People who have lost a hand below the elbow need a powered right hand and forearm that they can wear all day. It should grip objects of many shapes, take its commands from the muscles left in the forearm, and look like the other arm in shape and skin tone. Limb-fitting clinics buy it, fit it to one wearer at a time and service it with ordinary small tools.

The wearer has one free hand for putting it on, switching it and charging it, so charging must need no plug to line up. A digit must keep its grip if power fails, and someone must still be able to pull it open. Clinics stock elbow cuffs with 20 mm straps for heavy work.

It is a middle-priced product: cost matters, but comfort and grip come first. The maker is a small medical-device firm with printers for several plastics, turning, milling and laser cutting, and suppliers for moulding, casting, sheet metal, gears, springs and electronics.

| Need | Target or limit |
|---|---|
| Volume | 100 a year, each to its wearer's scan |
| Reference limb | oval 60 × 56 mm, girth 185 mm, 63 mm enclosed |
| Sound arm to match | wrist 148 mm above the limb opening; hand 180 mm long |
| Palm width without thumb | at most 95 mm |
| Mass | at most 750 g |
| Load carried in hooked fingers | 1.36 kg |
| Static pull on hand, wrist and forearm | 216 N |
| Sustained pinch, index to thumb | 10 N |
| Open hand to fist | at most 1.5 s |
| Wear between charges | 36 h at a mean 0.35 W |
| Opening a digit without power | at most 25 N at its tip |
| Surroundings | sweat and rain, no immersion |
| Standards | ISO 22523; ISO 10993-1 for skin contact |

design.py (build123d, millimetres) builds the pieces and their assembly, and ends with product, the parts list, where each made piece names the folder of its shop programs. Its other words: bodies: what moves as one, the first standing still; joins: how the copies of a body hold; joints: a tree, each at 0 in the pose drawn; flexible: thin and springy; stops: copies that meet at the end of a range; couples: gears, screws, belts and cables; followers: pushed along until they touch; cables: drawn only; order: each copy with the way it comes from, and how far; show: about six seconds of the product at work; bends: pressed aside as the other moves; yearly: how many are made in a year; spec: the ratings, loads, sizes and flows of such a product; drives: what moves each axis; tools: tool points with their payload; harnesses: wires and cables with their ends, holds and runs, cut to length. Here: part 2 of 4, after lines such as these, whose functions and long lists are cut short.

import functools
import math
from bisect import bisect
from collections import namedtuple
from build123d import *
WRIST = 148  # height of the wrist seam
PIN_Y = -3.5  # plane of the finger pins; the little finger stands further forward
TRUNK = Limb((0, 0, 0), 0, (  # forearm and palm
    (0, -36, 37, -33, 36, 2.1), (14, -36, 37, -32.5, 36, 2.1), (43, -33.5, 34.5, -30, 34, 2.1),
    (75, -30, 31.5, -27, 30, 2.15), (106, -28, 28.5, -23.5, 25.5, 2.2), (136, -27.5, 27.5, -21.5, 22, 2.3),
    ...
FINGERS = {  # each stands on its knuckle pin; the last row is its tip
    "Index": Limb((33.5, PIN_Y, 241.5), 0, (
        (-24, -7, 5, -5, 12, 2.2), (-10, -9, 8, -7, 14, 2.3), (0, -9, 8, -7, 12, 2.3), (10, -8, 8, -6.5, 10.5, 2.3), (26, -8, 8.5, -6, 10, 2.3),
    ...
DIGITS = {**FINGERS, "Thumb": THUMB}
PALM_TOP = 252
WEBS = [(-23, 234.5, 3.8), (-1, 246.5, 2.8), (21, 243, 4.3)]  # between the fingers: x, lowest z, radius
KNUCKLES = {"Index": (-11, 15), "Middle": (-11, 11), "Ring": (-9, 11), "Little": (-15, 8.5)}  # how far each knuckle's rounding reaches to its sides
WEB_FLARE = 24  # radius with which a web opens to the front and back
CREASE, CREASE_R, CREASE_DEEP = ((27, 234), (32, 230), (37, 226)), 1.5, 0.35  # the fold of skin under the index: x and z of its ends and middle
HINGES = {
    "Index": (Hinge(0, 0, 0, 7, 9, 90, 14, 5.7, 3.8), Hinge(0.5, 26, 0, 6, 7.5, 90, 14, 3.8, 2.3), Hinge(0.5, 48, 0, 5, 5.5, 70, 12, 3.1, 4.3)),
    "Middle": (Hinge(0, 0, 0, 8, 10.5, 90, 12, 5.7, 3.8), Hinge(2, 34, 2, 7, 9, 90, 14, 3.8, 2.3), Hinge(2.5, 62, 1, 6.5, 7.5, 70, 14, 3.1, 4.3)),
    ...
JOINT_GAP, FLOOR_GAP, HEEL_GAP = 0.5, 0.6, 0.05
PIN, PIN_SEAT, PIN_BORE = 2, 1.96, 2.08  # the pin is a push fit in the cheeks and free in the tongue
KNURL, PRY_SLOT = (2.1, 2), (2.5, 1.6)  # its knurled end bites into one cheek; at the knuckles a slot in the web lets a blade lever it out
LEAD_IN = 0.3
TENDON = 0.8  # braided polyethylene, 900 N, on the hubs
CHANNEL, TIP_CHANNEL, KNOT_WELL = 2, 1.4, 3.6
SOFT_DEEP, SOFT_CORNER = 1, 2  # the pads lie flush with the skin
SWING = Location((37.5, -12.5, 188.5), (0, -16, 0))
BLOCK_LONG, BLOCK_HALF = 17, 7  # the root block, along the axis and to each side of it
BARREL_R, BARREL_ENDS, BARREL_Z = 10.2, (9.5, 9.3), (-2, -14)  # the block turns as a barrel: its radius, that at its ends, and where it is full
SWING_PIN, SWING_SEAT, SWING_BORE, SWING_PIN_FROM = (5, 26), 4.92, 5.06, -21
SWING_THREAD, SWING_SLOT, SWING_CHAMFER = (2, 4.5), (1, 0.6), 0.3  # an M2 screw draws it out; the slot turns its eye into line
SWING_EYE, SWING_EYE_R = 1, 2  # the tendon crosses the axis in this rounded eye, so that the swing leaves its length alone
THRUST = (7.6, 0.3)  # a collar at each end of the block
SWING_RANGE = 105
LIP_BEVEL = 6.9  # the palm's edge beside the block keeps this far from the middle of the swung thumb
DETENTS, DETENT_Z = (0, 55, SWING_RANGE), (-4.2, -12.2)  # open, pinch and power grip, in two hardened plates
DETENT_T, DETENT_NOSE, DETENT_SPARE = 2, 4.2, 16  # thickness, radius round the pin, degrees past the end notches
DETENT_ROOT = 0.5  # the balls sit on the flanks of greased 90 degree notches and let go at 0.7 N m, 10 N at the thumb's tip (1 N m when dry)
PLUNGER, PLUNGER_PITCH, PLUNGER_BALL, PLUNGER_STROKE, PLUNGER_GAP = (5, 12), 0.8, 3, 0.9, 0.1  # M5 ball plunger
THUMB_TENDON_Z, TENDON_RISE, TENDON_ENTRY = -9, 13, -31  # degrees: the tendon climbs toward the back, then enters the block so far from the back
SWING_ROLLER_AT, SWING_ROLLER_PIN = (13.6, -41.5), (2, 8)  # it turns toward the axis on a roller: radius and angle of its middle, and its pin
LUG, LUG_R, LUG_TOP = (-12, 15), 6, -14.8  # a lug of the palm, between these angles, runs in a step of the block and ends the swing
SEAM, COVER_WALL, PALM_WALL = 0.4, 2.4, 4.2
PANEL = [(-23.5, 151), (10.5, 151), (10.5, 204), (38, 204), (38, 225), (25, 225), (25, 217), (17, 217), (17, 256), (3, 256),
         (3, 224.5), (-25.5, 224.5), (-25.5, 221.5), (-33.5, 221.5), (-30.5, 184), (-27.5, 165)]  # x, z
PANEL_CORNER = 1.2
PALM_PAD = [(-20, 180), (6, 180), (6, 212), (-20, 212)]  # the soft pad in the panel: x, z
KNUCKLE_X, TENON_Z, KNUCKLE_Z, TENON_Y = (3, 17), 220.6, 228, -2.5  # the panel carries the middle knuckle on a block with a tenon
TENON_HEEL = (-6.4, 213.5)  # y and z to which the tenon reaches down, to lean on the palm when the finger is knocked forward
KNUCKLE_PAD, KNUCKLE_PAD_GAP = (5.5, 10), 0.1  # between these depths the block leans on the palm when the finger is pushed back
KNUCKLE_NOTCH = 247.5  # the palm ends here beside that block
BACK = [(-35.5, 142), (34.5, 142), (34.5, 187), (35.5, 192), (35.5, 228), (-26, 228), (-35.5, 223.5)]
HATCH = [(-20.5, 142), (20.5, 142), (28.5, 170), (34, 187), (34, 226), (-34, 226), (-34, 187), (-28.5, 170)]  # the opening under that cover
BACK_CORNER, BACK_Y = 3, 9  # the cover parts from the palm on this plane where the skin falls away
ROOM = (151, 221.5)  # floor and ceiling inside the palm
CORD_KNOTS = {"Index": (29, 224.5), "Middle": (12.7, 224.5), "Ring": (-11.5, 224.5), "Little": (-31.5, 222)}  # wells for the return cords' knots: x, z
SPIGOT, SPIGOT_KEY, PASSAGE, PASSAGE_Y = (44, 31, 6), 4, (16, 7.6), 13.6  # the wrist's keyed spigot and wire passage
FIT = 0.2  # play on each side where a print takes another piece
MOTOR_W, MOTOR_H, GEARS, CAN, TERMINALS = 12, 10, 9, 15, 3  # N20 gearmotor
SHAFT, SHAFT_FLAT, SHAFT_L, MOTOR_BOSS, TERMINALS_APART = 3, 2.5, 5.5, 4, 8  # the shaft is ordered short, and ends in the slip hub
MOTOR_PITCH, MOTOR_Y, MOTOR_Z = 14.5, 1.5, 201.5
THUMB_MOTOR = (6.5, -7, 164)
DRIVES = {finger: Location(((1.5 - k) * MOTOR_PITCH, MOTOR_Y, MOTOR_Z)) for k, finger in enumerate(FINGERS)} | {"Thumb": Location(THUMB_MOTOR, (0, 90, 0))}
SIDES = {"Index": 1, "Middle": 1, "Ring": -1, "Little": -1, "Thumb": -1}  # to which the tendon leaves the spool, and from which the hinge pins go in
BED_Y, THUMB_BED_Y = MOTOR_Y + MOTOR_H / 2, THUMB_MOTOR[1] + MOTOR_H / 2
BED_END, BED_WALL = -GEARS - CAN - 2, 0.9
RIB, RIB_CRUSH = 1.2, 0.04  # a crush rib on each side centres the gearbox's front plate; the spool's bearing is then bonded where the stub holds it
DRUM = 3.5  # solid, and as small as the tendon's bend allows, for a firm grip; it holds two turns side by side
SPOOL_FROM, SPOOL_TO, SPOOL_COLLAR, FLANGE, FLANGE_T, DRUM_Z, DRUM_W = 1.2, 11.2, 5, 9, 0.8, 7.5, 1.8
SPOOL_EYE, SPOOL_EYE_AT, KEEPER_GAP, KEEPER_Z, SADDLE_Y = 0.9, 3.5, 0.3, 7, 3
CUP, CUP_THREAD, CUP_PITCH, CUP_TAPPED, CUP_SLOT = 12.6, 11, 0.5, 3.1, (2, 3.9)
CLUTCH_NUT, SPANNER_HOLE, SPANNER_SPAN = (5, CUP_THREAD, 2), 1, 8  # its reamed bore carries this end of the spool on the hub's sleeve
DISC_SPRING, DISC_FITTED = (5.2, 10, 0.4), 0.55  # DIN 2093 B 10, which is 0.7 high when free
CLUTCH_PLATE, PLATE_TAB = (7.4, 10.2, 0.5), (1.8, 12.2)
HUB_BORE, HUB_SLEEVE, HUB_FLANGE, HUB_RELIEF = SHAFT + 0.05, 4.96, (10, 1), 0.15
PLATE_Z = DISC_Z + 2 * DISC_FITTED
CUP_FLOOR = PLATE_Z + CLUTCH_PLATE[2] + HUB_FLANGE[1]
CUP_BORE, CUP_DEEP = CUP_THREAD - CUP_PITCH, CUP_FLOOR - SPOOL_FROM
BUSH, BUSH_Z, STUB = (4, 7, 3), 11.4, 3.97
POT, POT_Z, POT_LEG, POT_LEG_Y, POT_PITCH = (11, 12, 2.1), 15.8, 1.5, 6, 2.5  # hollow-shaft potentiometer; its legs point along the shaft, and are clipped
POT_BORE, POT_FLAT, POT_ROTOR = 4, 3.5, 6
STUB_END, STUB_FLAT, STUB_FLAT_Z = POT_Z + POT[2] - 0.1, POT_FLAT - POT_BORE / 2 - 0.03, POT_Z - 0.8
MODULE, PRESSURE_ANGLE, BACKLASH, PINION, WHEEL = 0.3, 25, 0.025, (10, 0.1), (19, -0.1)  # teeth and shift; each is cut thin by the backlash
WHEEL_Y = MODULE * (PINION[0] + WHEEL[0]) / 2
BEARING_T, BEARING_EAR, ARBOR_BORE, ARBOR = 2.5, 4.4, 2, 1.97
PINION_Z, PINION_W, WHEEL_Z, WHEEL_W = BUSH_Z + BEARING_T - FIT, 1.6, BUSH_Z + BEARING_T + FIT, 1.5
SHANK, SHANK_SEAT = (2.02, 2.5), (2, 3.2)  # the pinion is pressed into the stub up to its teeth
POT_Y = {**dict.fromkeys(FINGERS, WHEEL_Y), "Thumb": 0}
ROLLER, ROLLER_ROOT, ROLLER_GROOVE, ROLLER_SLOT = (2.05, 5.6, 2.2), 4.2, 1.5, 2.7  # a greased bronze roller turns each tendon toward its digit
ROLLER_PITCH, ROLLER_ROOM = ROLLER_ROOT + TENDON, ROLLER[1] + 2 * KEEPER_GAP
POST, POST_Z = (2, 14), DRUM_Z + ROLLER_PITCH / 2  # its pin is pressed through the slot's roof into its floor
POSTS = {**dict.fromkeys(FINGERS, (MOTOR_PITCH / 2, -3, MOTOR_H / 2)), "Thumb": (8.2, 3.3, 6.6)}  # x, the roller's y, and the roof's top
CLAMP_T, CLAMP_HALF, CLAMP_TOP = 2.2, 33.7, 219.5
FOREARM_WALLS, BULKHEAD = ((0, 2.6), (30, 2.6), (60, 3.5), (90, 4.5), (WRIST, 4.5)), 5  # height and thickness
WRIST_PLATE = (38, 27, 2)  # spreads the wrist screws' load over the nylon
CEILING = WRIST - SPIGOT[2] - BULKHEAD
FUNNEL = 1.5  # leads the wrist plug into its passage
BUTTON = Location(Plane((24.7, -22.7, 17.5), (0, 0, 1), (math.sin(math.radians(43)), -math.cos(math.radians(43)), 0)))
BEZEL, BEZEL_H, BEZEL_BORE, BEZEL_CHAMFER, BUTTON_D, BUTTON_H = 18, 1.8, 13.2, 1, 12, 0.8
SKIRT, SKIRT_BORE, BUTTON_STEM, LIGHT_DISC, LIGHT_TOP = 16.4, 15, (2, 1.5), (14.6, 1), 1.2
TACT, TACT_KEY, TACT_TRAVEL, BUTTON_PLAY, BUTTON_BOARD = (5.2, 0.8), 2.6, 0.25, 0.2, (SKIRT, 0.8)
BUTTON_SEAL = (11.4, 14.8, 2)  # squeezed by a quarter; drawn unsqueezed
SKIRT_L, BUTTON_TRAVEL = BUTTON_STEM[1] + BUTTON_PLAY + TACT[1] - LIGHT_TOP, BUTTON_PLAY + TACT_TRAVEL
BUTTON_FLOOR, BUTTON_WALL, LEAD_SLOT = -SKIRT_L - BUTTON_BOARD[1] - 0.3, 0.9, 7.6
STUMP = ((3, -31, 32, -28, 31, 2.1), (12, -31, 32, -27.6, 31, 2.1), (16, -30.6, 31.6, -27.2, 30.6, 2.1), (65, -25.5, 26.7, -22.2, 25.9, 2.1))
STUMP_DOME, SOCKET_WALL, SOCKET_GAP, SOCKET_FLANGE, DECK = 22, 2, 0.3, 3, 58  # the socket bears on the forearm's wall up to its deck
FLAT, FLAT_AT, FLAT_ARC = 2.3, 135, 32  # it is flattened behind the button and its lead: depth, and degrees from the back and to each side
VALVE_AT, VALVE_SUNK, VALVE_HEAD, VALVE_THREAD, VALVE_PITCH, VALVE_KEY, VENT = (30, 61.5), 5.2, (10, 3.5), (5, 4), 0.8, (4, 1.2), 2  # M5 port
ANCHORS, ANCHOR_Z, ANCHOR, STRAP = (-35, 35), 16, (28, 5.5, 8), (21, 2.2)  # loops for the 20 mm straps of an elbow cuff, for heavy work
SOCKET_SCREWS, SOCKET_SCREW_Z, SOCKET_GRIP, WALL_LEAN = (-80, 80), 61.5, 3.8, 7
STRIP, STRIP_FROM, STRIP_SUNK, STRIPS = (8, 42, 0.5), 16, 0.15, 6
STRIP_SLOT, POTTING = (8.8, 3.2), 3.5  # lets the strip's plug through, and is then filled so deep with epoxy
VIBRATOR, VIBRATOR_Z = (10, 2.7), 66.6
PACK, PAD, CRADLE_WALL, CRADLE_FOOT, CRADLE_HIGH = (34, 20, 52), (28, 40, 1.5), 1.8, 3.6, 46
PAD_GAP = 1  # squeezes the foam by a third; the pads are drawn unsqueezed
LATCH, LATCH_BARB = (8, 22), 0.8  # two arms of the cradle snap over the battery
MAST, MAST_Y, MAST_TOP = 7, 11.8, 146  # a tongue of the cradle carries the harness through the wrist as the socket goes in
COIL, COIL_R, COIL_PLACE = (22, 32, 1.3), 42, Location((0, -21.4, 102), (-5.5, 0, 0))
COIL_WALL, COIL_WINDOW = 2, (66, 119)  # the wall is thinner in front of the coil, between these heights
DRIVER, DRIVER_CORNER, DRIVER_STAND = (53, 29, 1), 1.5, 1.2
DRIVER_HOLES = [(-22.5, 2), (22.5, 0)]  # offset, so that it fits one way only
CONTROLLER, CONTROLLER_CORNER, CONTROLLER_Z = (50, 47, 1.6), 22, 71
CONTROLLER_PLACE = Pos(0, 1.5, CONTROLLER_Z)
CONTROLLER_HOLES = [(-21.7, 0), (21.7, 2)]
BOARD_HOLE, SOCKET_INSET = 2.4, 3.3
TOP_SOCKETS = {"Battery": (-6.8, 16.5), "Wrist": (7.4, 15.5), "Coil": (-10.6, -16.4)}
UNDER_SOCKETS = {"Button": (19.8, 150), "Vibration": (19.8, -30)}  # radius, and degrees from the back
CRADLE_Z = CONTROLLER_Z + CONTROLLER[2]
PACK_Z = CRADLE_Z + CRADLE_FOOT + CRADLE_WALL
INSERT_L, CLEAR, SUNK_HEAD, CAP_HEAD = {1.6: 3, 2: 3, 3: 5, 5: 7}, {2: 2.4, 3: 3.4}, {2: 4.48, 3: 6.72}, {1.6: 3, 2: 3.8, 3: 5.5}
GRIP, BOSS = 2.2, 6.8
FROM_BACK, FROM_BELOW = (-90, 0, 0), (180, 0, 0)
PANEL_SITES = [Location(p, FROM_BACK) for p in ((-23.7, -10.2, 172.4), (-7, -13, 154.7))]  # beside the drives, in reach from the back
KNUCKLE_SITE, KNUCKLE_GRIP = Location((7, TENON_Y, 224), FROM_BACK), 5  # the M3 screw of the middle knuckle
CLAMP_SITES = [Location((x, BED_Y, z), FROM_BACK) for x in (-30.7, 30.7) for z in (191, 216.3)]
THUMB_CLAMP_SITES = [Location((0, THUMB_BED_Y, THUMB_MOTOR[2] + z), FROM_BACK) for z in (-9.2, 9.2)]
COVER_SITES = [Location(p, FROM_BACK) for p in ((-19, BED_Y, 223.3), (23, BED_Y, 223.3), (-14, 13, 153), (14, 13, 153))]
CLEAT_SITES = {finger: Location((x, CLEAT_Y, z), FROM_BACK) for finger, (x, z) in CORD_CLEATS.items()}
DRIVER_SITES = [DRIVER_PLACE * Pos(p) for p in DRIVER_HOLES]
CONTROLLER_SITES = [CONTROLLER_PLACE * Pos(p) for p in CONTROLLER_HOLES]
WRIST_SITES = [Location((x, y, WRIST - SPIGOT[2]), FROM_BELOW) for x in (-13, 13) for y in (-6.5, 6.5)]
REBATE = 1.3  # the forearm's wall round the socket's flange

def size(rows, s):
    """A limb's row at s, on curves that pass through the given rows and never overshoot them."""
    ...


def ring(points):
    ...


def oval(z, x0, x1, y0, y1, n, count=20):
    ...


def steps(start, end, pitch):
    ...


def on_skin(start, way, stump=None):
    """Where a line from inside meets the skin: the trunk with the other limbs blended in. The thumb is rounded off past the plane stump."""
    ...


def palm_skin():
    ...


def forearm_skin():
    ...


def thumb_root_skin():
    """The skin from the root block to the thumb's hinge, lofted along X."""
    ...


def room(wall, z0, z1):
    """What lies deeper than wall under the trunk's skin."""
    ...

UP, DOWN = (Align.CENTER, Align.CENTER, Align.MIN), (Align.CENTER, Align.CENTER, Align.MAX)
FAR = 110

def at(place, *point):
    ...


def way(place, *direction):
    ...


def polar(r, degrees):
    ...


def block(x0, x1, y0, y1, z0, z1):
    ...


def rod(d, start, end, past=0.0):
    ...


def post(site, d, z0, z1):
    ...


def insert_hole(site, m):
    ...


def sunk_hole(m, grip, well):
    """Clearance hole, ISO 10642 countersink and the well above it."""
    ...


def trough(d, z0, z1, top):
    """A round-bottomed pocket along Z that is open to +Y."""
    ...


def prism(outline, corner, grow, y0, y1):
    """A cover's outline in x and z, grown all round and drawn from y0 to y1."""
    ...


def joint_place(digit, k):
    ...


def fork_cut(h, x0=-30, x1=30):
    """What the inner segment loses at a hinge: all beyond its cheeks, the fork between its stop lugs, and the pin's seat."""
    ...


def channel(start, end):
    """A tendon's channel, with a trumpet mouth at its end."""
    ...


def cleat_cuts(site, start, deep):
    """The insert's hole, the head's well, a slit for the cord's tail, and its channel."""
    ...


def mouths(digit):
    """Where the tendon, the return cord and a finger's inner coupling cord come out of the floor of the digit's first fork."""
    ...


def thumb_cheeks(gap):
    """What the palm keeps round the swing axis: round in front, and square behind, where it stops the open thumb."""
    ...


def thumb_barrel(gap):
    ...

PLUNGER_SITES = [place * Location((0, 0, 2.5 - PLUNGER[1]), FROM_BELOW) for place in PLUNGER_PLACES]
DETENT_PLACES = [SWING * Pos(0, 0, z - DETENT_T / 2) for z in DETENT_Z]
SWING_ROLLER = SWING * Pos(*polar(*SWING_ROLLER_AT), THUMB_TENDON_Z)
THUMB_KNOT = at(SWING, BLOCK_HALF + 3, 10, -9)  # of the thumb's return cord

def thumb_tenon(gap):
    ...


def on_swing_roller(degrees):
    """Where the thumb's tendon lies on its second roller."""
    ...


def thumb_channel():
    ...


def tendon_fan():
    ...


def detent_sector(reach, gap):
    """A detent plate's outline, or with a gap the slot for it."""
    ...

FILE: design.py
def make_detent_plate():
    ball = BARREL_R + PLUNGER_GAP - PLUNGER_STROKE + PLUNGER_BALL / 2
    with BuildPart() as plate:
        add(detent_sector(BARREL_R, 0))
        with BuildSketch():
            Circle(SWING_PIN[0] / 2 + 0.05)
            with Locations(*(Location(polar(ball, -a), 45 + a) for a in DETENTS)):
                RectangleRounded(PLUNGER_BALL, PLUNGER_BALL, DETENT_ROOT)
        extrude(amount=DETENT_T, mode=Mode.SUBTRACT)
    return plate.part


def stop_sector(start, end, gap):
    with BuildPart() as sector:
        with BuildSketch(Plane.XY.offset(LUG_TOP + gap)):
            Polygon((0, 0), *(polar(BARREL_R + 2, a) for a in steps(end, start, 35)), align=None)
            Circle(LUG_R - gap, mode=Mode.SUBTRACT)
        extrude(amount=-LUG_TOP - BLOCK_LONG - 2 * JOINT_GAP)
    return SWING * sector.part


def make_thumb_root_block():
    with BuildPart() as root:
        add(thumb_barrel(-JOINT_GAP / 2))
        add(SWING * block(BLOCK_HALF + JOINT_GAP / 2, 20, -20, 20, -30, 5), mode=Mode.SUBTRACT)
        add(palm_skin(), mode=Mode.INTERSECT)
        add([thumb_tenon(0), post(SWING, THRUST[0], JOINT_GAP / 2 - THRUST[1] - BLOCK_LONG, THRUST[1] - JOINT_GAP / 2)])
        add(post(SWING, SWING_SEAT, -BLOCK_LONG - 1, 1), mode=Mode.SUBTRACT)
        add([tendon_fan(), thumb_channel(), stop_sector(LUG[0] - SWING_RANGE, LUG[1], JOINT_GAP)], mode=Mode.SUBTRACT)
        add([place * detent_sector(BARREL_R + 1, FIT / 2) for place in DETENT_PLACES], mode=Mode.SUBTRACT)
        notches = [SWING * Rot(0, 0, a) * Location((0, BARREL_R, z), FROM_BACK) for a in DETENTS for z in DETENT_Z]
        add([post(notch, PLUNGER_BALL + FIT, -PLUNGER_STROKE, 1) for notch in notches], mode=Mode.SUBTRACT)  # the balls touch steel only
    return root.part


def make_thumb_base():
    with BuildPart() as base:
        add(thumb_root_skin())
        add(thumb_cheeks(JOINT_GAP / 2), mode=Mode.SUBTRACT)
        add(SWING * block(-FAR, BLOCK_HALF + JOINT_GAP / 2, -FAR, 0, -BLOCK_LONG - 1, -JOINT_GAP / 2), mode=Mode.SUBTRACT)
        add(joint_place("Thumb", 0) * fork_cut(HINGES["Thumb"][0]), mode=Mode.SUBTRACT)
        add([thumb_tenon(0.15), thumb_channel(), rod(CHANNEL, THUMB_KNOT, mouths("Thumb")[1], 0.6)], mode=Mode.SUBTRACT)
        add(rod(KNOT_WELL, THUMB_KNOT, THUMB_KNOT - way(SWING, 3, 0, 0), 0.8), mode=Mode.SUBTRACT)
    return base.part


def make_swing_pin():
    rim = SWING_EYE / 2 + SWING_EYE_R
    with BuildPart() as pin:
        Cylinder(SWING_PIN[0] / 2, SWING_PIN[1], align=UP)
        chamfer(pin.edges().filter_by(GeomType.CIRCLE), SWING_CHAMFER)
        Cylinder(SWING_THREAD[0] / 2, SWING_THREAD[1], align=UP, mode=Mode.SUBTRACT)
        Box(2 * SWING_PIN[0], *SWING_SLOT, align=UP, mode=Mode.SUBTRACT)
        with BuildSketch(Plane.XY.offset(THUMB_TENDON_Z - SWING_PIN_FROM)):
            Rectangle(2 * SWING_PIN[0], rim, align=(Align.CENTER, Align.MIN))
            with Locations((0, rim)):
                Circle(SWING_EYE_R, mode=Mode.SUBTRACT)
        revolve(axis=Axis((0, 0, THUMB_TENDON_Z - SWING_PIN_FROM), (1, 0, 0)), mode=Mode.SUBTRACT)
    return pin.part


# ================================================================ palm
def motor_pocket(digit):
    top, end, pot_floor = MOTOR_H, -GEARS - CAN - FIT, POT_Y[digit] - POT[0] / 2 - FIT
    half, rib = MOTOR_W / 2 + FIT, (MOTOR_W + RIB) / 2 - RIB_CRUSH
    with BuildPart() as pocket:
        add(block(-half, half, -MOTOR_H / 2, top, end, 0))
        add([rod(RIB, (x, -MOTOR_H, -RIB / 2 - FIT), (x, MOTOR_H / 2 - 1, -RIB / 2 - FIT)) for x in (-rib, rib)], mode=Mode.SUBTRACT)
        add(block(-half, half, -3, top, BED_END - 1, end))  # the can's end bears on the ledge below
        add(trough(MOTOR_BOSS + 2 * FIT, 0, BED_WALL, top))
        add(trough(CUP + 2 * KEEPER_GAP + FIT, BED_WALL, KEEPER_Z, top))
        add(trough(FLANGE + 2 * KEEPER_GAP, KEEPER_Z, BUSH_Z - FIT, top))
        add(trough(BUSH[1] + FIT, BUSH_Z - FIT, WHEEL_Z if digit in FINGERS else BUSH_Z + BUSH[2] + FIT, top))
        add(trough(STUB + 1.2, BUSH_Z, POT_Z, top))
        if digit in FINGERS:
            add(Pos(0, WHEEL_Y) * trough(BUSH[1] + FIT, WHEEL_Z, POT_Z, top - WHEEL_Y))
        add(block(-POT[0] / 2 - FIT, POT[0] / 2 + FIT, pot_floor, top, POT_Z - FIT, POT_Z + POT[2] + FIT))
    return pocket.part


def roller_place(digit):
    """The middle of the roller beside a spool, with Z toward the back."""
    x, y, _ = POSTS[digit]
    return DRIVES[digit] * Location((SIDES[digit] * x, y, POST_Z), FROM_BACK)


def post_place(digit):
    """The foot of that roller's pin."""
    _, y, top = POSTS[digit]
    return roller_place(digit) * Pos(0, 0, top - y - POST[1])


def roller_way(digit):
    """The roller slides in from the spool's trough: x and z in the drive's frame."""
    return Vector(0, BUSH_Z - 2 * FIT - ROLLER_ROOM / 2), Vector(SIDES[digit] * POSTS[digit][0], POST_Z)


def roller_slot(digit):
    start, end = roller_way(digit)
    with BuildPart() as slot:
        with BuildSketch(Plane.XZ.offset(-POSTS[digit][1])):
            SlotCenterPoint((start + end) / 2, end, ROLLER_ROOM)
        extrude(amount=ROLLER_SLOT / 2, both=True)
    return DRIVES[digit] * slot.part


def lead_off(digit):
    """The tendon from its spool to where it leaves the roller. A finger's leaves the drum's front, the thumb's its back."""
    side, (x, y, _), drum = SIDES[digit], POSTS[digit], (DRUM + TENDON) / 2
    turn = [polar(ROLLER_PITCH / 2, a) for a in (180, 135, 90)]
    return [at(DRIVES[digit], 0, math.copysign(drum, y), DRUM_Z), *(at(DRIVES[digit], side * (x + u), y, POST_Z + v) for u, v in turn)]


def thumb_way():
    """The tendon's straight runs to and from its second roller, and the pocket into which that drops with its pin."""
    half, end, leaves = ROLLER_SLOT / 2, SWING_ROLLER_PIN[1] / 2 + FIT, on_swing_roller(TENDON_ENTRY + 90)
    pocket = [trough(ROLLER_ROOM, -half, half, 20), trough(SWING_ROLLER_PIN[0] + FIT / 2, -end, end, 20), block(-ROLLER_PITCH, 0, 0, 20, -half, half)]
    return [*(SWING_ROLLER * part for part in pocket), rod(CHANNEL + FIT, lead_off("Thumb")[-1], on_swing_roller(-TENDON_RISE)),
            rod(CHANNEL + FIT, leaves, (leaves + at(SWING, 0, 0, THUMB_TENDON_Z)) / 2)]


def thumb_roof(gap):
    """The roof over the roller beside the thumb's spool stands above the bed."""
    return DRIVES["Thumb"] * block(THUMB_MOTOR[2] - MOTOR_Z - BED_END, gap - FLANGE / 2 - KEEPER_GAP, 0, POSTS["Thumb"][2] + 5 * gap, PLATE_Z - gap, STUB_FLAT_Z + gap)


def web_cut(x, z, r):
    """The saddle between two fingers."""
    flare = WEB_FLARE - math.sqrt(WEB_FLARE ** 2 - 14 ** 2)
    with BuildPart() as cut:
        with BuildSketch(mode=Mode.PRIVATE) as half:
            with BuildLine():
                ThreePointArc((r + flare, -14), (r, 0), (r + flare, 14))
                Polyline((r + flare, 14), (0, 14), (0, -14), (r + flare, -14))
            make_face()
        extrude(half.sketch, amount=PALM_TOP - z, dir=(0, 0, 1))
        mirror(about=Plane.YZ)
        revolve(half.sketch, Axis.Y, 180)
    return Pos(x, PIN_Y + 3, z + r) * cut.part


def crease():
    """It runs out at both ends."""
    points = [Vector(on_skin((x, 0, z), (0, -1, 0))) + (0, deep - CREASE_R, 0) for (x, z), deep in zip(CREASE, (-CREASE_DEEP, CREASE_DEEP, -CREASE_DEEP))]
    with BuildPart() as fold:
        with BuildLine():
            path = ThreePointArc(*points)
        with BuildSketch(Plane(path @ 0, z_dir=path % 0)) as section:
            Circle(CREASE_R)
        sweep(section.sketch, path)
    return fold.part


def knuckle_block(gap):
    """The panel's part behind the skin, round the middle knuckle."""
    heel, foot = TENON_HEEL
    with BuildPart() as body:
        with BuildSketch(Plane.YZ.offset(KNUCKLE_X[0] - gap)):
            Polygon((-25, foot - gap), (heel, foot - gap), (heel, TENON_Z - gap), (TENON_Y, TENON_Z - gap), (TENON_Y, KNUCKLE_Z - gap),
                    (25, KNUCKLE_Z - gap), (25, PALM_TOP + 1), (-25, PALM_TOP + 1), align=None)
        extrude(amount=KNUCKLE_X[1] - KNUCKLE_X[0] + 2 * gap)
    return body.part


def cover_layer(outline, corner, gap, y0, y1):
    """What lies over the palm's ledges within a cover's outline; with a gap, the recess for it."""
    with BuildPart() as layer:
        add(prism(outline, corner, gap, y0, y1))
        add(room(COVER_WALL + max(gap, 0), WRIST - 8, KNUCKLE_Z + 4), mode=Mode.SUBTRACT)
    return layer.part


def panel_layer(gap):
    with BuildPart() as layer:
        add(cover_layer(PANEL, PANEL_CORNER, gap, -30, TENON_Y - 1))
        add(knuckle_block(gap))
    return layer.part


def knot(digit):
    """Where a digit's return cord is tied off."""
    return THUMB_KNOT if digit == "Thumb" else Vector(CORD_KNOTS[digit][0], mouths(digit)[1].Y, CORD_KNOTS[digit][1])


def knuckle_ways(finger):
    start, (end, back, beside) = lead_off(finger)[-1], mouths(finger)
    return [channel(start, end), rod(CHANNEL, knot(finger), back, 0.6), *cleat_cuts(CLEAT_SITES[finger], beside, 12)]


def spigot(gap):
    with BuildPart() as body:
        with BuildSketch(Plane.XY.offset(WRIST)):
            SlotOverall(SPIGOT[0] + 2 * gap, SPIGOT[1] + 2 * gap)
        extrude(amount=-SPIGOT[2])
        if not gap:
            chamfer(body.edges().group_by(Axis.Z)[0], 0.8)
        add(rod(SPIGOT_KEY - 2 * gap, (0, -SPIGOT[1] / 2, WRIST), (0, -SPIGOT[1] / 2, WRIST - SPIGOT[2])), mode=Mode.SUBTRACT)
    return body.part


def passage():
    with BuildPart() as body:
        with BuildSketch(Plane.XY.offset(CEILING + FUNNEL)) as plan:
            with Locations((0, PASSAGE_Y)):
                RectangleRounded(*PASSAGE, 2)
        extrude(amount=ROOM[0] - CEILING)
        with BuildSketch(Plane.XY.offset(CEILING - 0.1)):
            with Locations((0, PASSAGE_Y - FUNNEL / 2)):
                RectangleRounded(PASSAGE[0] + 2 * FUNNEL, PASSAGE[1] + FUNNEL, 2 + FUNNEL)
        add(plan.sketch)
        loft()
    return body.part


def make_palm():
    bed_end = MOTOR_Z + BED_END
    with BuildPart(mode=Mode.PRIVATE) as hollow:
        add(room(PALM_WALL, ROOM[0] - 3, ROOM[1] + 3))
        add(prism(HATCH, BACK_CORNER, FIT, 2, 30))
        add(block(-FAR, FAR, -FAR, FAR, *ROOM), mode=Mode.INTERSECT)
        add(block(-FAR, FAR, -FAR, BED_Y, bed_end, PALM_TOP), mode=Mode.SUBTRACT)  # bed of the finger drives
        add(block(THUMB_MOTOR[0] + BED_END, FAR, -FAR, THUMB_BED_Y, WRIST, bed_end), mode=Mode.SUBTRACT)  # bed of the thumb's
        add(thumb_roof(0), mode=Mode.SUBTRACT)
        add([post(site, BOSS, -5.5, 0) for site in COVER_SITES[2:]] + [post(PANEL_SITES[0], BOSS + 4, -6, GRIP)], mode=Mode.SUBTRACT)
    with BuildPart() as palm:
        add(palm_skin())
        for finger, reach in KNUCKLES.items():
            add(joint_place(finger, 0) * fork_cut(HINGES[finger][0], *reach), mode=Mode.SUBTRACT)
        add([crease(), *(web_cut(*web) for web in WEBS)], mode=Mode.SUBTRACT)
        add(SWING * block(1, 40, -25, 35, -35, 20) - thumb_cheeks(-JOINT_GAP / 2), mode=Mode.SUBTRACT)
        add(thumb_barrel(JOINT_GAP / 2), mode=Mode.SUBTRACT)
        add(SWING * Rot(0, 0, -SWING_RANGE) * block(BLOCK_HALF - JOINT_GAP, 30, -LIP_BEVEL, 0, -BLOCK_LONG - JOINT_GAP / 2, 2 * JOINT_GAP), mode=Mode.SUBTRACT)
        add(stop_sector(*LUG, 0))
        add(panel_layer(SEAM / 2), mode=Mode.SUBTRACT)
        add(block(WEBS[1][0], WEBS[2][0], -20, 20, KNUCKLE_NOTCH, PALM_TOP), mode=Mode.SUBTRACT)
        add(cover_layer(BACK, BACK_CORNER, SEAM / 2, BACK_Y, 30), mode=Mode.SUBTRACT)
        add(hollow.part, mode=Mode.SUBTRACT)
        add(spigot(0))
        add(passage(), mode=Mode.SUBTRACT)
        add([place * motor_pocket(digit) for digit, place in DRIVES.items()], mode=Mode.SUBTRACT)
        add([roller_slot(digit) for digit in DIGITS], mode=Mode.SUBTRACT)
        ways = []
        for finger in FINGERS:  # the cords' wells and channels
            side = SIDES[finger]
            ways += [post(Location(knot(finger), FROM_BACK), KNOT_WELL, -1.8, 20), *knuckle_ways(finger)]
            if finger != "Middle":
                end = -side * HINGES[finger][0].pin / 2
                ways.append(joint_place(finger, 0) * block(end, end - side * PRY_SLOT[0], -PRY_SLOT[1] / 2, PRY_SLOT[1] / 2, 0, 12))
        add(ways, mode=Mode.SUBTRACT)
        add(thumb_way(), mode=Mode.SUBTRACT)
        holes = [post(post_place(digit), PIN_SEAT, 0, POST[1] + FIT) for digit in DIGITS]
        holes += [post(SWING, SWING_BORE, SWING_PIN_FROM, SWING_PIN_FROM + SWING_PIN[1]), post(SWING, SWING_PIN[0] + 2 * LEAD_IN, -32, SWING_PIN_FROM)]
        for site in PLUNGER_SITES:
            holes += [post(site, PLUNGER[0] + FIT, -PLUNGER[1], 0), post(site, PLUNGER[0] + 1, -INSERT_L[5] - 0.6, 0.1), post(site, PLUNGER[0] + 1 + 2 * FIT, 0, 12)]
        holes += [insert_hole(site, 2) for site in CLAMP_SITES + THUMB_CLAMP_SITES + COVER_SITES] + [insert_hole(site, 3) for site in WRIST_SITES]
        holes += [post(site, BOSS + 2 * FIT, 0, 12) for site in COVER_SITES + THUMB_CLAMP_SITES[1:]] + [post(site, BOSS + 4 * FIT, -12, 0) for site in PANEL_SITES]
        holes += [site * sunk_hole(2, GRIP, well) for site, well in zip(PANEL_SITES, (4, 9))]
        holes += [post(KNUCKLE_SITE, CLEAR[3], -1, KNUCKLE_GRIP), post(KNUCKLE_SITE, CAP_HEAD[3] + 2 * FIT, KNUCKLE_GRIP, 20)]
        add(holes, mode=Mode.SUBTRACT)
    return palm.part


def palm_pad_room(grow):
    """The recess for the palm's soft pad; its floor follows the skin."""
    with BuildPart() as body:
        add(prism(PALM_PAD, SOFT_CORNER, grow, -30, -8))
        add(Pos(0, SOFT_DEEP, 0) * palm_skin(), mode=Mode.SUBTRACT)
    return body.part


def make_palm_panel():
    with BuildPart() as panel:
        add(panel_layer(-SEAM / 2))
        add(block(KNUCKLE_X[0] + SEAM, KNUCKLE_X[1] - SEAM, *KNUCKLE_PAD, KNUCKLE_Z - SEAM / 2 + KNUCKLE_PAD_GAP, KNUCKLE_Z + 1))
        add([post(site, BOSS, -12, 0) for site in PANEL_SITES])
        add(palm_skin(), mode=Mode.INTERSECT)
        add(joint_place("Middle", 0) * fork_cut(HINGES["Middle"][0], -8, 8), mode=Mode.SUBTRACT)
        add(knuckle_ways("Middle") + [insert_hole(KNUCKLE_SITE, 3)] + [insert_hole(site, 2) for site in PANEL_SITES], mode=Mode.SUBTRACT)
        add(palm_pad_room(FIT / 2), mode=Mode.SUBTRACT)
    return panel.part


def make_palm_pad():
    with BuildPart() as piece:
        add(palm_skin())
        add(palm_pad_room(-FIT / 2), mode=Mode.INTERSECT)
    return piece.part


def make_back_cover():
    with BuildPart() as cover:
        add(cover_layer(BACK, BACK_CORNER, -SEAM / 2, BACK_Y, 30))
        add([post(site, BOSS, 0, 12) for site in COVER_SITES])
        add(block(-FAR, FAR, 0, FAR, WRIST - 10, WRIST + 0.1), mode=Mode.SUBTRACT)
        add(palm_skin(), mode=Mode.INTERSECT)
        add([site * sunk_hole(2, GRIP, 12) for site in COVER_SITES], mode=Mode.SUBTRACT)
    return cover.part


def spool_saddle(digit):
    """Closes the palm's trough round the spool's flange."""
    half = FLANGE / 2 + KEEPER_GAP - FIT
    return DRIVES[digit] * block(-half, half, SADDLE_Y, MOTOR_H / 2, KEEPER_Z, BUSH_Z - 2 * FIT)


def spool_room(digit):
    place = DRIVES[digit]
    return [place * block(-3.5, 3.5, 0, MOTOR_H, BED_WALL, KEEPER_Z), post(place, CUP + 2 * KEEPER_GAP + FIT, BED_WALL, KEEPER_Z),
            post(place, FLANGE + 2 * KEEPER_GAP, KEEPER_Z, BUSH_Z - FIT)]


def roller_keeper():
    """A finger of the motor clamp shuts the pocket of the thumb's second roller and holds its pin down."""
    top, wide, half, end = BED_Y + CLAMP_T - SWING_ROLLER.position.Y, ROLLER_ROOM / 2 - FIT, ROLLER_SLOT / 2 - FIT, SWING_ROLLER_PIN[1] / 2
    rib = SWING_ROLLER_PIN[0] / 2 - FIT
    with BuildPart() as keeper:
        add([block(-wide, wide, ROLLER_PITCH / 2, top, -half, half), block(-rib, rib, SWING_ROLLER_PIN[0] / 2 + FIT / 2, top, -end, end)])
        add(block(-ROLLER_PITCH + FIT, rib, top - CLAMP_T, top, -half, end + 1))
        add(post(Pos(), ROLLER_ROOM, -ROLLER_SLOT / 2, ROLLER_SLOT / 2), mode=Mode.SUBTRACT)
    return SWING_ROLLER * keeper.part

def bush_pad(digit):
    return DRIVES[digit] * block(-2.5, 2.5, BUSH[1] / 2, MOTOR_H / 2, BUSH_Z + FIT, BUSH_Z + BUSH[2] - FIT)


def ear_notch(finger):
    """The clamp bears on the bearing plate's shoulders, on each side of its ear."""
    return DRIVES[finger] * block(-BEARING_EAR / 2 - FIT, BEARING_EAR / 2 + FIT, 0, MOTOR_H, BUSH_Z - 2 * FIT, POT_Z)


def make_motor_clamp():
    foot, top, waist = MOTOR_Z - GEARS - CAN + 1, MOTOR_Z + PINION_Z, 2 * MOTOR_PITCH - 1.3
    half = [(waist, foot), (CLAMP_HALF, foot + 10), (CLAMP_HALF, CLAMP_TOP), (waist, CLAMP_TOP), (waist, top)]
    with BuildPart() as clamp:
        with BuildSketch(Plane.XZ.offset(-BED_Y)) as plan:
            Polygon(*half, *((-x, z) for x, z in half[::-1]), align=None)
            fillet(plan.vertices().filter_by(lambda v: abs(v.Y - top) > 0.1), 1.5)
        extrude(amount=-CLAMP_T)
        add([ear_notch(finger) for finger in FINGERS], mode=Mode.SUBTRACT)
        add([post(site, 5.5, -DRIVER_STAND, 0) for site in DRIVER_SITES])
        add([spool_saddle(finger) for finger in FINGERS] + [roller_keeper()])
        add([cut for finger in FINGERS for cut in spool_room(finger)] + [insert_hole(site, 2) for site in DRIVER_SITES], mode=Mode.SUBTRACT)
        add([site * sunk_hole(2, GRIP, 1) for site in CLAMP_SITES], mode=Mode.SUBTRACT)
    return clamp.part


def make_thumb_motor_clamp():
    x, _, z = THUMB_MOTOR
    with BuildPart() as clamp:
        with BuildSketch(Plane.XZ.offset(-THUMB_BED_Y)):
            with Locations((x - GEARS - CAN + 2, z - 7)):
                RectangleRounded(GEARS + CAN - 2 + BUSH_Z + BUSH[2], 13.2, 1, align=Align.MIN)
            with Locations((PANEL_SITES[1].position.X, PANEL_SITES[1].position.Z)):
                Circle(SUNK_HEAD[2] / 2 + 2 * FIT, mode=Mode.SUBTRACT)
            with Locations((0, z)):
                SlotCenterToCenter((THUMB_CLAMP_SITES[1].position - THUMB_CLAMP_SITES[0].position).length, BOSS - 2 * FIT, 90)
        extrude(amount=-CLAMP_T)
        add([bush_pad("Thumb"), spool_saddle("Thumb")])
        add([*spool_room("Thumb"), roller_slot("Thumb"), thumb_roof(FIT)], mode=Mode.SUBTRACT)
        add([site * sunk_hole(2, GRIP, 1) for site in THUMB_CLAMP_SITES], mode=Mode.SUBTRACT)
    return clamp.part


def spool(end):
    low, high = DRUM_Z - DRUM_W / 2, DRUM_Z + DRUM_W / 2
    with BuildPart() as reel:
        with BuildSketch(Plane.XZ):
            Polygon((0, CUP_FLOOR), (CUP_BORE / 2, CUP_FLOOR), (CUP_BORE / 2, SPOOL_FROM), (CUP / 2, SPOOL_FROM),
                    (CUP / 2, low), (DRUM / 2, low), (DRUM / 2, high), (FLANGE / 2, high), (FLANGE / 2, high + FLANGE_T),
                    (SPOOL_COLLAR / 2, high + FLANGE_T), (SPOOL_COLLAR / 2, SPOOL_TO), (STUB / 2, SPOOL_TO),
                    (STUB / 2, end - LEAD_IN), (STUB / 2 - LEAD_IN, end), (0, end), align=None)
        revolve(axis=Axis.Z)
        with Locations((0, 0, SPOOL_FROM)):  # M11 x 0.5 for the nut, and slots for the plate's tabs
            Cylinder(CUP_THREAD / 2, CUP_TAPPED, align=UP, mode=Mode.SUBTRACT)
            Box(2 * CUP, *CUP_SLOT, align=UP, mode=Mode.SUBTRACT)
        with Locations((0, SPOOL_EYE_AT, high)):
            Cylinder(SPOOL_EYE / 2, FLANGE_T, align=UP, mode=Mode.SUBTRACT)
    return reel.part


def make_spool():
    with BuildPart() as reel:
        add(spool(PINION_Z))
        with Locations((0, 0, PINION_Z)):
            Cylinder(SHANK_SEAT[0] / 2, SHANK_SEAT[1], align=DOWN, mode=Mode.SUBTRACT)
    return reel.part


def make_thumb_spool():
    with BuildPart() as reel:
        add(spool(STUB_END))
        add(block(-STUB, STUB, STUB_FLAT, STUB, STUB_FLAT_Z, STUB_END), mode=Mode.SUBTRACT)  # flat for the potentiometer's 4 mm D bore
    return reel.part


def gear(teeth, shift):
    """An involute outline with a tooth on +Y."""
    angle, pitch = math.radians(PRESSURE_ANGLE), MODULE * teeth / 2
    base, root, tip = pitch * math.cos(angle), pitch + MODULE * (shift - 1.25), pitch + MODULE * (shift + 1)

    def involute(r):
        roll = math.acos(min(base / r, 1))
        return math.tan(roll) - roll

    half = (MODULE * (math.pi / 2 + 2 * shift * math.tan(angle)) - BACKLASH) / (2 * pitch) + involute(pitch)
    flank = [polar(r, 90 + math.degrees(half - involute(r))) for r in steps(root, tip, MODULE / 3)]
    with BuildSketch(mode=Mode.PRIVATE) as tooth:
        with BuildLine():
            first, second = Spline(*flank), Spline(*((x, -y) for x, y in flank[::-1]))
            ThreePointArc(first @ 1, (tip, 0), second @ 0)
            Polyline(second @ 1, (root / 2, 0), first @ 0)
        make_face()
    with BuildSketch(mode=Mode.PRIVATE) as outline:
        Circle(root)
        with PolarLocations(0, teeth, 90):
            add(tooth.sketch)
    return outline.sketch


def make_sensor_pinion():
    with BuildPart() as pinion:
        Cylinder(SHANK[0] / 2, SHANK[1], align=DOWN)
        chamfer(pinion.edges().sort_by(Axis.Z)[0], LEAD_IN)
        extrude(gear(*PINION), amount=PINION_W, dir=(0, 0, 1))
    return pinion.part


def make_sensor_wheel():
    end = STUB_END - WHEEL_Z
    with BuildPart() as wheel:
        Cylinder(ARBOR / 2, BEARING_T, align=DOWN)
        Cylinder(STUB / 2, end, align=UP)
        chamfer([wheel.edges().sort_by(Axis.Z)[k] for k in (0, -1)], LEAD_IN)
        extrude(gear(*WHEEL), amount=WHEEL_W, dir=(0, 0, 1))
        add(block(-STUB, STUB, STUB_FLAT, STUB, WHEEL_W, end), mode=Mode.SUBTRACT)  # flat for the potentiometer's 4 mm D bore
    return wheel.part


def make_bearing_plate():
    with BuildPart() as plate:
        with BuildSketch():
            Circle(BUSH[1] / 2)
            Rectangle(BUSH[1], MOTOR_H / 2, align=(Align.CENTER, Align.MIN))
            with Locations((0, WHEEL_Y)):
                Circle(BEARING_EAR / 2)
                Circle(ARBOR_BORE / 2, mode=Mode.SUBTRACT)
            Circle(BUSH[0] / 2, mode=Mode.SUBTRACT)
        extrude(amount=BEARING_T)
    return plate.part


def make_slip_hub():
    with BuildPart() as hub:
        Cylinder(HUB_SLEEVE / 2, CUP_DEEP, align=UP)
        chamfer(hub.edges().sort_by(Axis.Z)[0], LEAD_IN)
        with Locations((0, 0, CUP_DEEP)):  # only the flange's rim bears
            Cylinder(HUB_FLANGE[0] / 2, HUB_FLANGE[1], align=DOWN)
            Cylinder(CLUTCH_PLATE[0] / 2, HUB_RELIEF, align=DOWN, mode=Mode.SUBTRACT)
        with BuildSketch():  # D bore for the N20's 3 mm shaft
            Circle(HUB_BORE / 2)
            with Locations((0, SHAFT_FLAT - SHAFT + HUB_BORE / 2)):
                Rectangle(SHAFT, SHAFT, align=(Align.CENTER, Align.MIN), mode=Mode.SUBTRACT)
        extrude(amount=CUP_DEEP, mode=Mode.SUBTRACT)
    return hub.part


def make_clutch_plate():
    bore, outer, thick = CLUTCH_PLATE
    with BuildPart() as plate:
        with BuildSketch():
            Circle(outer / 2)
            Rectangle(PLATE_TAB[1], PLATE_TAB[0])
            Circle(bore / 2, mode=Mode.SUBTRACT)
        extrude(amount=thick)
    return plate.part


def make_clutch_nut():
    with BuildPart() as nut:
        add(make_ring(*CLUTCH_NUT))
        with GridLocations(SPANNER_SPAN, 1, 2, 1):  # for a pin spanner
            Cylinder(SPANNER_HOLE / 2, CLUTCH_NUT[2], align=UP, mode=Mode.SUBTRACT)
    return nut.part


def make_guide_roller():
    bore, outer, wide = ROLLER
    with BuildPart() as roller:
        with BuildSketch(Plane.XZ):
            with Locations((bore / 2, 0)):
                Rectangle((outer - bore) / 2, wide, align=(Align.MIN, Align.CENTER))
            with Locations(((ROLLER_ROOT + ROLLER_GROOVE) / 2, 0)):
                Circle(ROLLER_GROOVE / 2, mode=Mode.SUBTRACT)
        revolve(axis=Axis.Z)
    return roller.part


# ================================================================ forearm
def flange(wall, z0):
    x0, x1, y0, y1, n = size(TRUNK.rows, 0)
    return Solid.extrude(Face(oval(z0, x0 + wall, x1 - wall, y0 + wall, y1 - wall, n, 28)), (0, 0, SOCKET_FLANGE - z0))


def round_arm(rows, z, degrees, grow, flat, scale=1.0):
    """A point of an oval section, so many degrees from the back, grown outward and flattened behind the button."""
    x0, x1, y0, y1, n = size(rows, z)
    u, v = polar(2, degrees)
    r = (abs(u / (x1 - x0)) ** n + abs(v / (y1 - y0)) ** n) ** (-1 / n) + grow
    r -= flat * math.cos(math.pi / 2 * min(abs(degrees - FLAT_AT) / FLAT_ARC, 1)) ** 2
    return Vector((x0 + x1) / 2, (y0 + y1) / 2, z) + Vector(polar(r * scale, degrees))


def arm_ring(rows, z, grow, flat, scale=1.0):
    return ring([round_arm(rows, z, degrees, grow, flat, scale) for degrees in range(-145, 215, 10)])


@functools.cache
def forearm_bore(gap, top, flat=0):
    return Solid.make_loft([arm_ring(TRUNK.rows, z, -size(FOREARM_WALLS, z)[0] - gap, flat) for z in steps(1, top, 8)])


def on_wall(degrees, z, sunk, lean=0):
    """A place so far under the forearm's skin: Z points out, and Y up."""
    out = Vector(polar(1, degrees))
    return Location(Plane(round_arm(TRUNK.rows, z, degrees, 0, 0), Vector(0, 0, 1).cross(out), out)) * Rot(-lean, 0, 0) * Pos(0, 0, -sunk)


def strip_place(degrees):
    """Z runs along the strip and Y into the socket's wall."""
    low, high = (round_arm(STUMP, z, degrees, STRIP_SUNK, FLAT) for z in (STRIP_FROM, DECK))
    left, right = (round_arm(STUMP, DECK / 2, degrees + a, 0, FLAT) for a in (-8, 8))
    along = (high - low).normalized()
    return Location(Plane(low, along.cross(right - left).cross(along), along))


SOCKET_SITES = [on_wall(degrees, SOCKET_SCREW_Z, SOCKET_GRIP, WALL_LEAN) for degrees in SOCKET_SCREWS]
VALVE_SITE = on_wall(*VALVE_AT, VALVE_SUNK)
STRIP_PLACES = [strip_place(180 - (180 + 360 / STRIPS * k) % 360) for k in range(STRIPS)]
VIBRATOR_PLACE = Location((0, CONTROLLER_PLACE.position.Y, VIBRATOR_Z), (0, 0, 90 - UNDER_SOCKETS["Vibration"][1]))


def strap_anchor(degrees):
    with BuildPart() as loop:
        with BuildSketch(Plane.XZ):
            RectangleRounded(ANCHOR[0], 2 * ANCHOR[1], ANCHOR[1] - 1)
            RectangleRounded(STRAP[0], 2 * STRAP[1], 1, mode=Mode.SUBTRACT)
        extrude(amount=ANCHOR[2] / 2, both=True)
        fillet(loop.edges().filter_by(Plane.XZ), 1)
    return on_wall(degrees, ANCHOR_Z, 0) * loop.part


def make_forearm():
    with BuildPart(mode=Mode.PRIVATE) as hollow:
        add(room(COIL_WALL, COIL_WINDOW[0] - 3, COIL_WINDOW[1] + 3))
        add(block(-COIL[0] / 2 - 1, COIL[0] / 2 + 1, -FAR, 0, *COIL_WINDOW), mode=Mode.INTERSECT)
        add(forearm_bore(0, CEILING))
        add([post(site, BOSS + 1.6, -2, 0) for site in SOCKET_SITES])  # flats that meet the socket's bosses
        add([post(site, BOSS + 1.6, 0, 2) for site in SOCKET_SITES], mode=Mode.SUBTRACT)
        add(post(BUTTON, SKIRT + 2 * BUTTON_WALL + FIT, BUTTON_FLOOR - BUTTON_WALL, 0), mode=Mode.SUBTRACT)
    with BuildPart() as forearm:
        add(forearm_skin())
        add([strap_anchor(degrees) for degrees in ANCHORS])
        add(block(-FAR, FAR, -FAR, FAR, WRIST - SEAM, WRIST + 1), mode=Mode.SUBTRACT)
        add(flange(REBATE, -1), mode=Mode.SUBTRACT)
        add(hollow.part, mode=Mode.SUBTRACT)
        add([spigot(FIT), passage()] + [post(site, CLEAR[3], -1, BULKHEAD + 1) for site in WRIST_SITES], mode=Mode.SUBTRACT)
        add([site * sunk_hole(3, SOCKET_GRIP - 2 * FIT, 2) for site in SOCKET_SITES] + [post(VALVE_SITE, VALVE_HEAD[0] + 1, 0, 2 * VALVE_SUNK)], mode=Mode.SUBTRACT)
        add([post(BUTTON, BEZEL + 0.6, 0, 5), post(BUTTON, SKIRT + FIT, BUTTON_FLOOR, 1)], mode=Mode.SUBTRACT)
        add(BUTTON * block(-2.5, BEZEL / 2 + 1, -LEAD_SLOT / 2, LEAD_SLOT / 2, BUTTON_FLOOR - 2 * BUTTON_WALL, BUTTON_FLOOR), mode=Mode.SUBTRACT)
    return forearm.part


def make_wrist_plate():
    with BuildPart() as plate:
        with BuildSketch() as plan:
            RectangleRounded(*WRIST_PLATE[:2], 10)
            with Locations((0, PASSAGE_Y)):
                Rectangle(PASSAGE[0] + 2 * FUNNEL, PASSAGE[1] + 2 * FUNNEL, mode=Mode.SUBTRACT)
            fillet(plan.vertices().filter_by(lambda v: v.Y > PASSAGE_Y / 2), 0.8)
            with Locations(*((site.position.X, site.position.Y) for site in WRIST_SITES)):
                Circle(CLEAR[3] / 2, mode=Mode.SUBTRACT)
        extrude(amount=WRIST_PLATE[2])
    return plate.part


def make_button_bezel():
    with BuildPart() as bezel:
        Cylinder(BEZEL / 2, BEZEL_H, align=UP)
        chamfer(bezel.edges().sort_by(Axis.Z)[-1], BEZEL_CHAMFER)
        Cylinder(SKIRT / 2, SKIRT_L, align=DOWN)
        chamfer(bezel.edges().sort_by(Axis.Z)[0], LEAD_IN)
        add([post(Pos(), BEZEL_BORE, 0, BEZEL_H), post(Pos(), SKIRT_BORE, -SKIRT_L, LIGHT_TOP)], mode=Mode.SUBTRACT)
    return bezel.part


def make_power_and_stop_button():
    with BuildPart() as cap:
        Cylinder(BUTTON_D / 2, BUTTON_H, align=UP)
        chamfer(cap.edges().sort_by(Axis.Z)[-1], LEAD_IN)
        Cylinder(BUTTON_STEM[0] / 2, BUTTON_STEM[1], align=DOWN)
    return cap.part


def make_light_disc():
    return make_ring(BUTTON_STEM[0] + FIT, *LIGHT_DISC)


def make_button_seal():
    return make_ring(*BUTTON_SEAL)


def stump(wall, start):
    """The residual limb's shape, flared at the socket's mouth; with a wall, the outside of the socket's dome."""
    neck = STUMP[-1][0] - STUMP_DOME
    stations = [(z, 1) for z in steps(start, neck, 3.5)]
    stations += [(neck + (STUMP_DOME + wall) * math.sin(math.radians(a)), math.cos(math.radians(a))) for a in steps(10, 84, 10.5)]
    return Solid.make_loft([arm_ring(STUMP, z, wall + max(SOCKET_FLANGE - z, 0) / 2, FLAT, scale) for z, scale in stations])


def make_limb_socket():
    half = STRIP_SLOT[0] / 2
    with BuildPart() as socket:
        add(flange(REBATE + FIT, 0))
        add(forearm_bore(SOCKET_GAP, DECK, FLAT))
        add(stump(SOCKET_WALL, DECK / 2) & block(-FAR, FAR, -FAR, FAR, DECK - 1, FAR))
        add([post(site, BOSS - 0.4, DECK - 1 - CONTROLLER_Z, 0) for site in CONTROLLER_SITES] + [post(VIBRATOR_PLACE, VIBRATOR[0] + 3, -2, 1)])
        add([post(site, BOSS + 1, -16, 0) for site in SOCKET_SITES] + [post(VALVE_SITE, VALVE_HEAD[0], -19, 0)])
        add(stump(0, -0.5), mode=Mode.SUBTRACT)
        add([post(VIBRATOR_PLACE, VIBRATOR[0] + 2 * FIT, 0, 2), VIBRATOR_PLACE * block(0, VIBRATOR[0], -2.3, 2.3, 0, 2)], mode=Mode.SUBTRACT)
        for place in STRIP_PLACES:  # a flat for each sensor strip, and a slot that its plug passes
            add(place * block(-half, half, -STRIP_SLOT[1], 0, -POTTING, STRIP[1] + 3), mode=Mode.SUBTRACT)
        add([insert_hole(site, 2) for site in CONTROLLER_SITES] + [insert_hole(site, 3) for site in SOCKET_SITES], mode=Mode.SUBTRACT)
        add([post(VALVE_SITE, VALVE_THREAD[0] + 1, -INSERT_L[5] - FIT, 1), post(VALVE_SITE, VENT, -19, 0)], mode=Mode.SUBTRACT)
        add(post(VALVE_SITE, VALVE_HEAD[0] + 1, 0, VALVE_SUNK), mode=Mode.SUBTRACT)
    return socket.part


def coil_shell(outer, inner):
    """Part of a tube that follows the forearm's front, between two depths under the coil's face."""
    with BuildPart() as shell:
        with BuildSketch():
            with Locations((0, COIL_R)):
                Circle(COIL_R - outer)
                Circle(COIL_R - inner, mode=Mode.SUBTRACT)
            Rectangle(COIL[0], COIL_R, mode=Mode.INTERSECT)
        extrude(amount=COIL[1] / 2, both=True)
    return shell.part


def make_battery_cradle():
    wide, deep = PACK[0] + 1.2, PACK[1] + 2 * PAD_GAP
    with BuildPart() as cradle:
        with BuildSketch(Plane.XY.offset(PACK_Z - CRADLE_WALL - 0.4)):
            RectangleRounded(wide + 2 * CRADLE_WALL, deep + 2 * CRADLE_WALL, 3 + CRADLE_WALL)
        extrude(amount=CRADLE_HIGH)
        for lift, across in ((0, 5.4), (2, 8)):  # feet, which widen into lugs above the board's parts
            with BuildSketch(Plane.XY.offset(CRADLE_Z + lift)):
                with Locations(*((x - math.copysign(0.8, x), y) for x, y, _ in (site.position for site in CONTROLLER_SITES))):
                    RectangleRounded(7.6, across, 1.5)
            extrude(amount=2 * CRADLE_FOOT - 1)
        add(COIL_PLACE * coil_shell(COIL[2], 11.5))  # saddle for the charging coil
        with BuildSketch(Plane.XZ.offset(-MAST_Y)):
            with Locations((0, MAST_TOP - CRADLE_HIGH / 2)):
                SlotOverall(CRADLE_HIGH, MAST, 90)
        extrude(amount=-CRADLE_WALL)
        with BuildSketch(Plane.XY.offset(PACK_Z)):
            RectangleRounded(wide, deep, 3)
        extrude(amount=PACK[2], mode=Mode.SUBTRACT)
        with BuildSketch(Plane.XY.offset(PACK_Z - CRADLE_WALL - 0.4 + CRADLE_HIGH)):  # lead-in for the pads
            RectangleRounded(wide + 1.6, deep + 1.6, 3.8)
        extrude(amount=-3, taper=20, mode=Mode.SUBTRACT)
        top, rim = PACK_Z + PACK[2] + FIT, wide / 2
        with BuildSketch(Plane.XZ):
            Polygon((rim, top - LATCH[1]), (rim + CRADLE_WALL, top - LATCH[1]), (rim + CRADLE_WALL, top + 3.5), (rim, top + 3.5),
                    (PACK[0] / 2 - LATCH_BARB, top + 0.8), (PACK[0] / 2 - LATCH_BARB, top), (rim, top), align=None)
            mirror(about=Plane.YZ)
        extrude(amount=LATCH[0] / 2, both=True)
        add([block(-FAR, FAR, y, y + 1, top - LATCH[1], top) for y in (LATCH[0] / 2, -LATCH[0] / 2 - 1)], mode=Mode.SUBTRACT)
        add(CONTROLLER_PLACE * Pos(TOP_SOCKETS["Coil"]) * block(-3, 3, -3, 4.5, 0, 13), mode=Mode.SUBTRACT)  # room for the coil's plug
        add([post(site, CLEAR[2], 0, CONTROLLER[2] + CRADLE_FOOT) for site in CONTROLLER_SITES], mode=Mode.SUBTRACT)
        add([post(site, CAP_HEAD[2] + 2 * FIT, CONTROLLER[2] + CRADLE_FOOT, 12) for site in CONTROLLER_SITES], mode=Mode.SUBTRACT)
    return cradle.part


def make_battery_pad():
    with BuildPart() as pad:
        with BuildSketch():
            RectangleRounded(*PAD[:2], 2)
        extrude(amount=PAD[2])
    return pad.part


def bare_board(sizes, corner, holes):
    with BuildPart() as board:
        with BuildSketch():
            RectangleRounded(*sizes[:2], corner)
            with Locations(*holes):
                Circle(BOARD_HOLE / 2, mode=Mode.SUBTRACT)
        extrude(amount=sizes[2])
    return board.part


def make_driver_board():
    return bare_board(DRIVER, DRIVER_CORNER, DRIVER_HOLES)


def make_controller_board():
    return bare_board(CONTROLLER, CONTROLLER_CORNER, CONTROLLER_HOLES)


def make_button_board():
    with BuildPart() as board:
        Cylinder(BUTTON_BOARD[0] / 2, BUTTON_BOARD[1], align=UP)
    return board.part


# ================================================================ bought parts
def make_gearmotor():
    end = -GEARS - CAN
    with BuildPart() as motor:
        Box(MOTOR_W, MOTOR_H, 1.5, align=DOWN)  # the gearbox's plates, posts and a middle gear
        with Locations((0, 0, 1 - GEARS)):
            Box(MOTOR_W, MOTOR_H, 1, align=DOWN)
        with Locations(*((s * (MOTOR_W / 2 - 1.1), s * (1.1 - MOTOR_H / 2), -0.5) for s in (-1, 1))):
            Cylinder(1, GEARS - 1, align=DOWN)
        with Locations((-1.8, -1.8, 0.8 - GEARS)):
            Cylinder(2.9, 3.2, align=UP)
        Cylinder(MOTOR_BOSS / 2, 0.8, align=UP)
        Cylinder(SHAFT / 2 + 0.03, 4, mode=Mode.SUBTRACT)
        with BuildSketch(Plane.XY.offset(-GEARS)):
            Circle(MOTOR_W / 2)
            Rectangle(MOTOR_W + 1, MOTOR_H, mode=Mode.INTERSECT)
        extrude(amount=-CAN)
        with Locations((0, 0, end)):
            Cylinder(2.5, 1, align=DOWN)
            with GridLocations(TERMINALS_APART, 1, 2, 1):
                Box(0.4, 1.8, TERMINALS, align=DOWN)
    return motor.part


def make_gearmotor_shaft():
    with BuildPart() as shaft:
        add(post(Pos(), SHAFT, -4.5, SHAFT_L))
        add(block(-SHAFT, SHAFT, SHAFT_FLAT - SHAFT / 2, SHAFT, 1, SHAFT_L), mode=Mode.SUBTRACT)
        with BuildSketch(Plane.XY.offset(-4.5)):  # the last gear
            Circle(3.3)
            with PolarLocations(3.5, 22):
                Rectangle(0.9, 0.5)
        extrude(amount=2.8)
    return shaft.part


def make_potentiometer():
    with BuildPart() as pot:
        with BuildSketch():
            with Locations((0, (POT[1] - POT[0]) / 2)):
                RectangleRounded(*POT[:2], 1.5)
            Circle(POT_ROTOR / 2 + 0.05, mode=Mode.SUBTRACT)
        extrude(amount=POT[2])
        with Locations((0, POT_LEG_Y)):
            with GridLocations(POT_PITCH, 1, 3, 1):
                Box(0.8, 0.3, POT_LEG, align=DOWN)
    return pot.part


def make_potentiometer_rotor():
    with BuildPart() as rotor:
        Cylinder(POT_ROTOR / 2, POT[2], align=UP)
        with BuildSketch():
            Circle(POT_BORE / 2)
            with Locations((0, POT_FLAT - POT_BORE / 2)):
                Rectangle(POT_BORE, POT_BORE, align=(Align.CENTER, Align.MIN), mode=Mode.SUBTRACT)
        extrude(amount=POT[2], mode=Mode.SUBTRACT)
    return rotor.part


def make_ring(bore, outer, length, edge=0.0):
    with BuildPart() as body:
        Cylinder(outer / 2, length, align=UP)
        Cylinder(bore / 2, length, align=UP, mode=Mode.SUBTRACT)
        if edge:
            chamfer(body.edges().filter_by(GeomType.CIRCLE), edge)
    return body.part


def make_disc_spring():
    """As fitted."""
    bore, outer, thick = DISC_SPRING
    with BuildPart() as disc:
        with BuildSketch(Plane.XZ):
            Polygon((outer / 2, 0), (outer / 2, thick), (bore / 2, DISC_FITTED), (bore / 2, DISC_FITTED - thick), align=None)
        revolve(axis=Axis.Z)
    return disc.part


def make_pin(d, length):
    with BuildPart() as pin:
        Cylinder(d / 2, length, align=UP)
        chamfer(pin.edges().filter_by(GeomType.CIRCLE), min(d / 10, length / 5))
    return pin.part


def make_knurled_pin(length):
    with BuildPart() as pin:
        add(make_pin(PIN, length))
        with BuildSketch(Plane.XY.offset(length - PIN / 10)):
            with PolarLocations(KNURL[0] / 2 - 0.2, 12):
                RegularPolygon(0.2, 4)
        extrude(amount=PIN / 10 - KNURL[1])
    return pin.part


def make_insert(m, length=0):
    with BuildPart() as insert:
        Cylinder((m + 1) / 2, length or INSERT_L[m], align=DOWN)
        Cylinder(m / 2, length or INSERT_L[m], align=DOWN, mode=Mode.SUBTRACT)
    return insert.part


def make_screw(m, length, sunk=False):
    with BuildPart() as screw:
        Cylinder(m / 2, length, align=DOWN)
        chamfer(screw.edges().sort_by(Axis.Z)[0], m / 10)
        if sunk:
            Cone(m / 2, SUNK_HEAD[m] / 2, (SUNK_HEAD[m] - m) / 2, align=DOWN)
        else:
            Cylinder(CAP_HEAD[m] / 2, m, align=UP)
        with BuildSketch(Plane.XY.offset(0 if sunk else m)):
            RegularPolygon(m * (0.33 if sunk else 0.4), 6, major_radius=False)
        extrude(amount=-m / 2, mode=Mode.SUBTRACT)
    return screw.part


def make_plunger():
    with BuildPart() as body:
        Cylinder(PLUNGER[0] / 2, PLUNGER[1], align=DOWN)
        chamfer(body.edges().filter_by(GeomType.CIRCLE), 0.3)
        add([post(Pos(), PLUNGER_BALL - 0.03, -0.15, 0), post(Pos(), PLUNGER_BALL + 0.1, -8, -0.15)], mode=Mode.SUBTRACT)  # rolled lip, room for the spring
        with Locations((0, 0, -PLUNGER[1])):
            Box(PLUNGER[0], 0.8, 1, align=UP, mode=Mode.SUBTRACT)
    return body.part


def make_plunger_ball():
    with BuildPart() as ball:
        with Locations((0, 0, PLUNGER_STROKE - PLUNGER_BALL / 2)):
            Sphere(PLUNGER_BALL / 2)
    return ball.part


def make_tact_switch():
    with BuildPart() as body:
        Box(TACT[0], TACT[0], TACT[1] - 0.1, align=UP)
        chamfer(body.edges().filter_by(Axis.Z), 0.8)
        add(post(Pos(), TACT_KEY + FIT, TACT[1] / 2 - TACT_TRAVEL + 0.1, TACT[1]), mode=Mode.SUBTRACT)
    return body.part


def make_tact_switch_key():
    with BuildPart() as key:
        add(post(Pos(), TACT_KEY, TACT[1] / 2 + 0.1, TACT[1]))
    return key.part
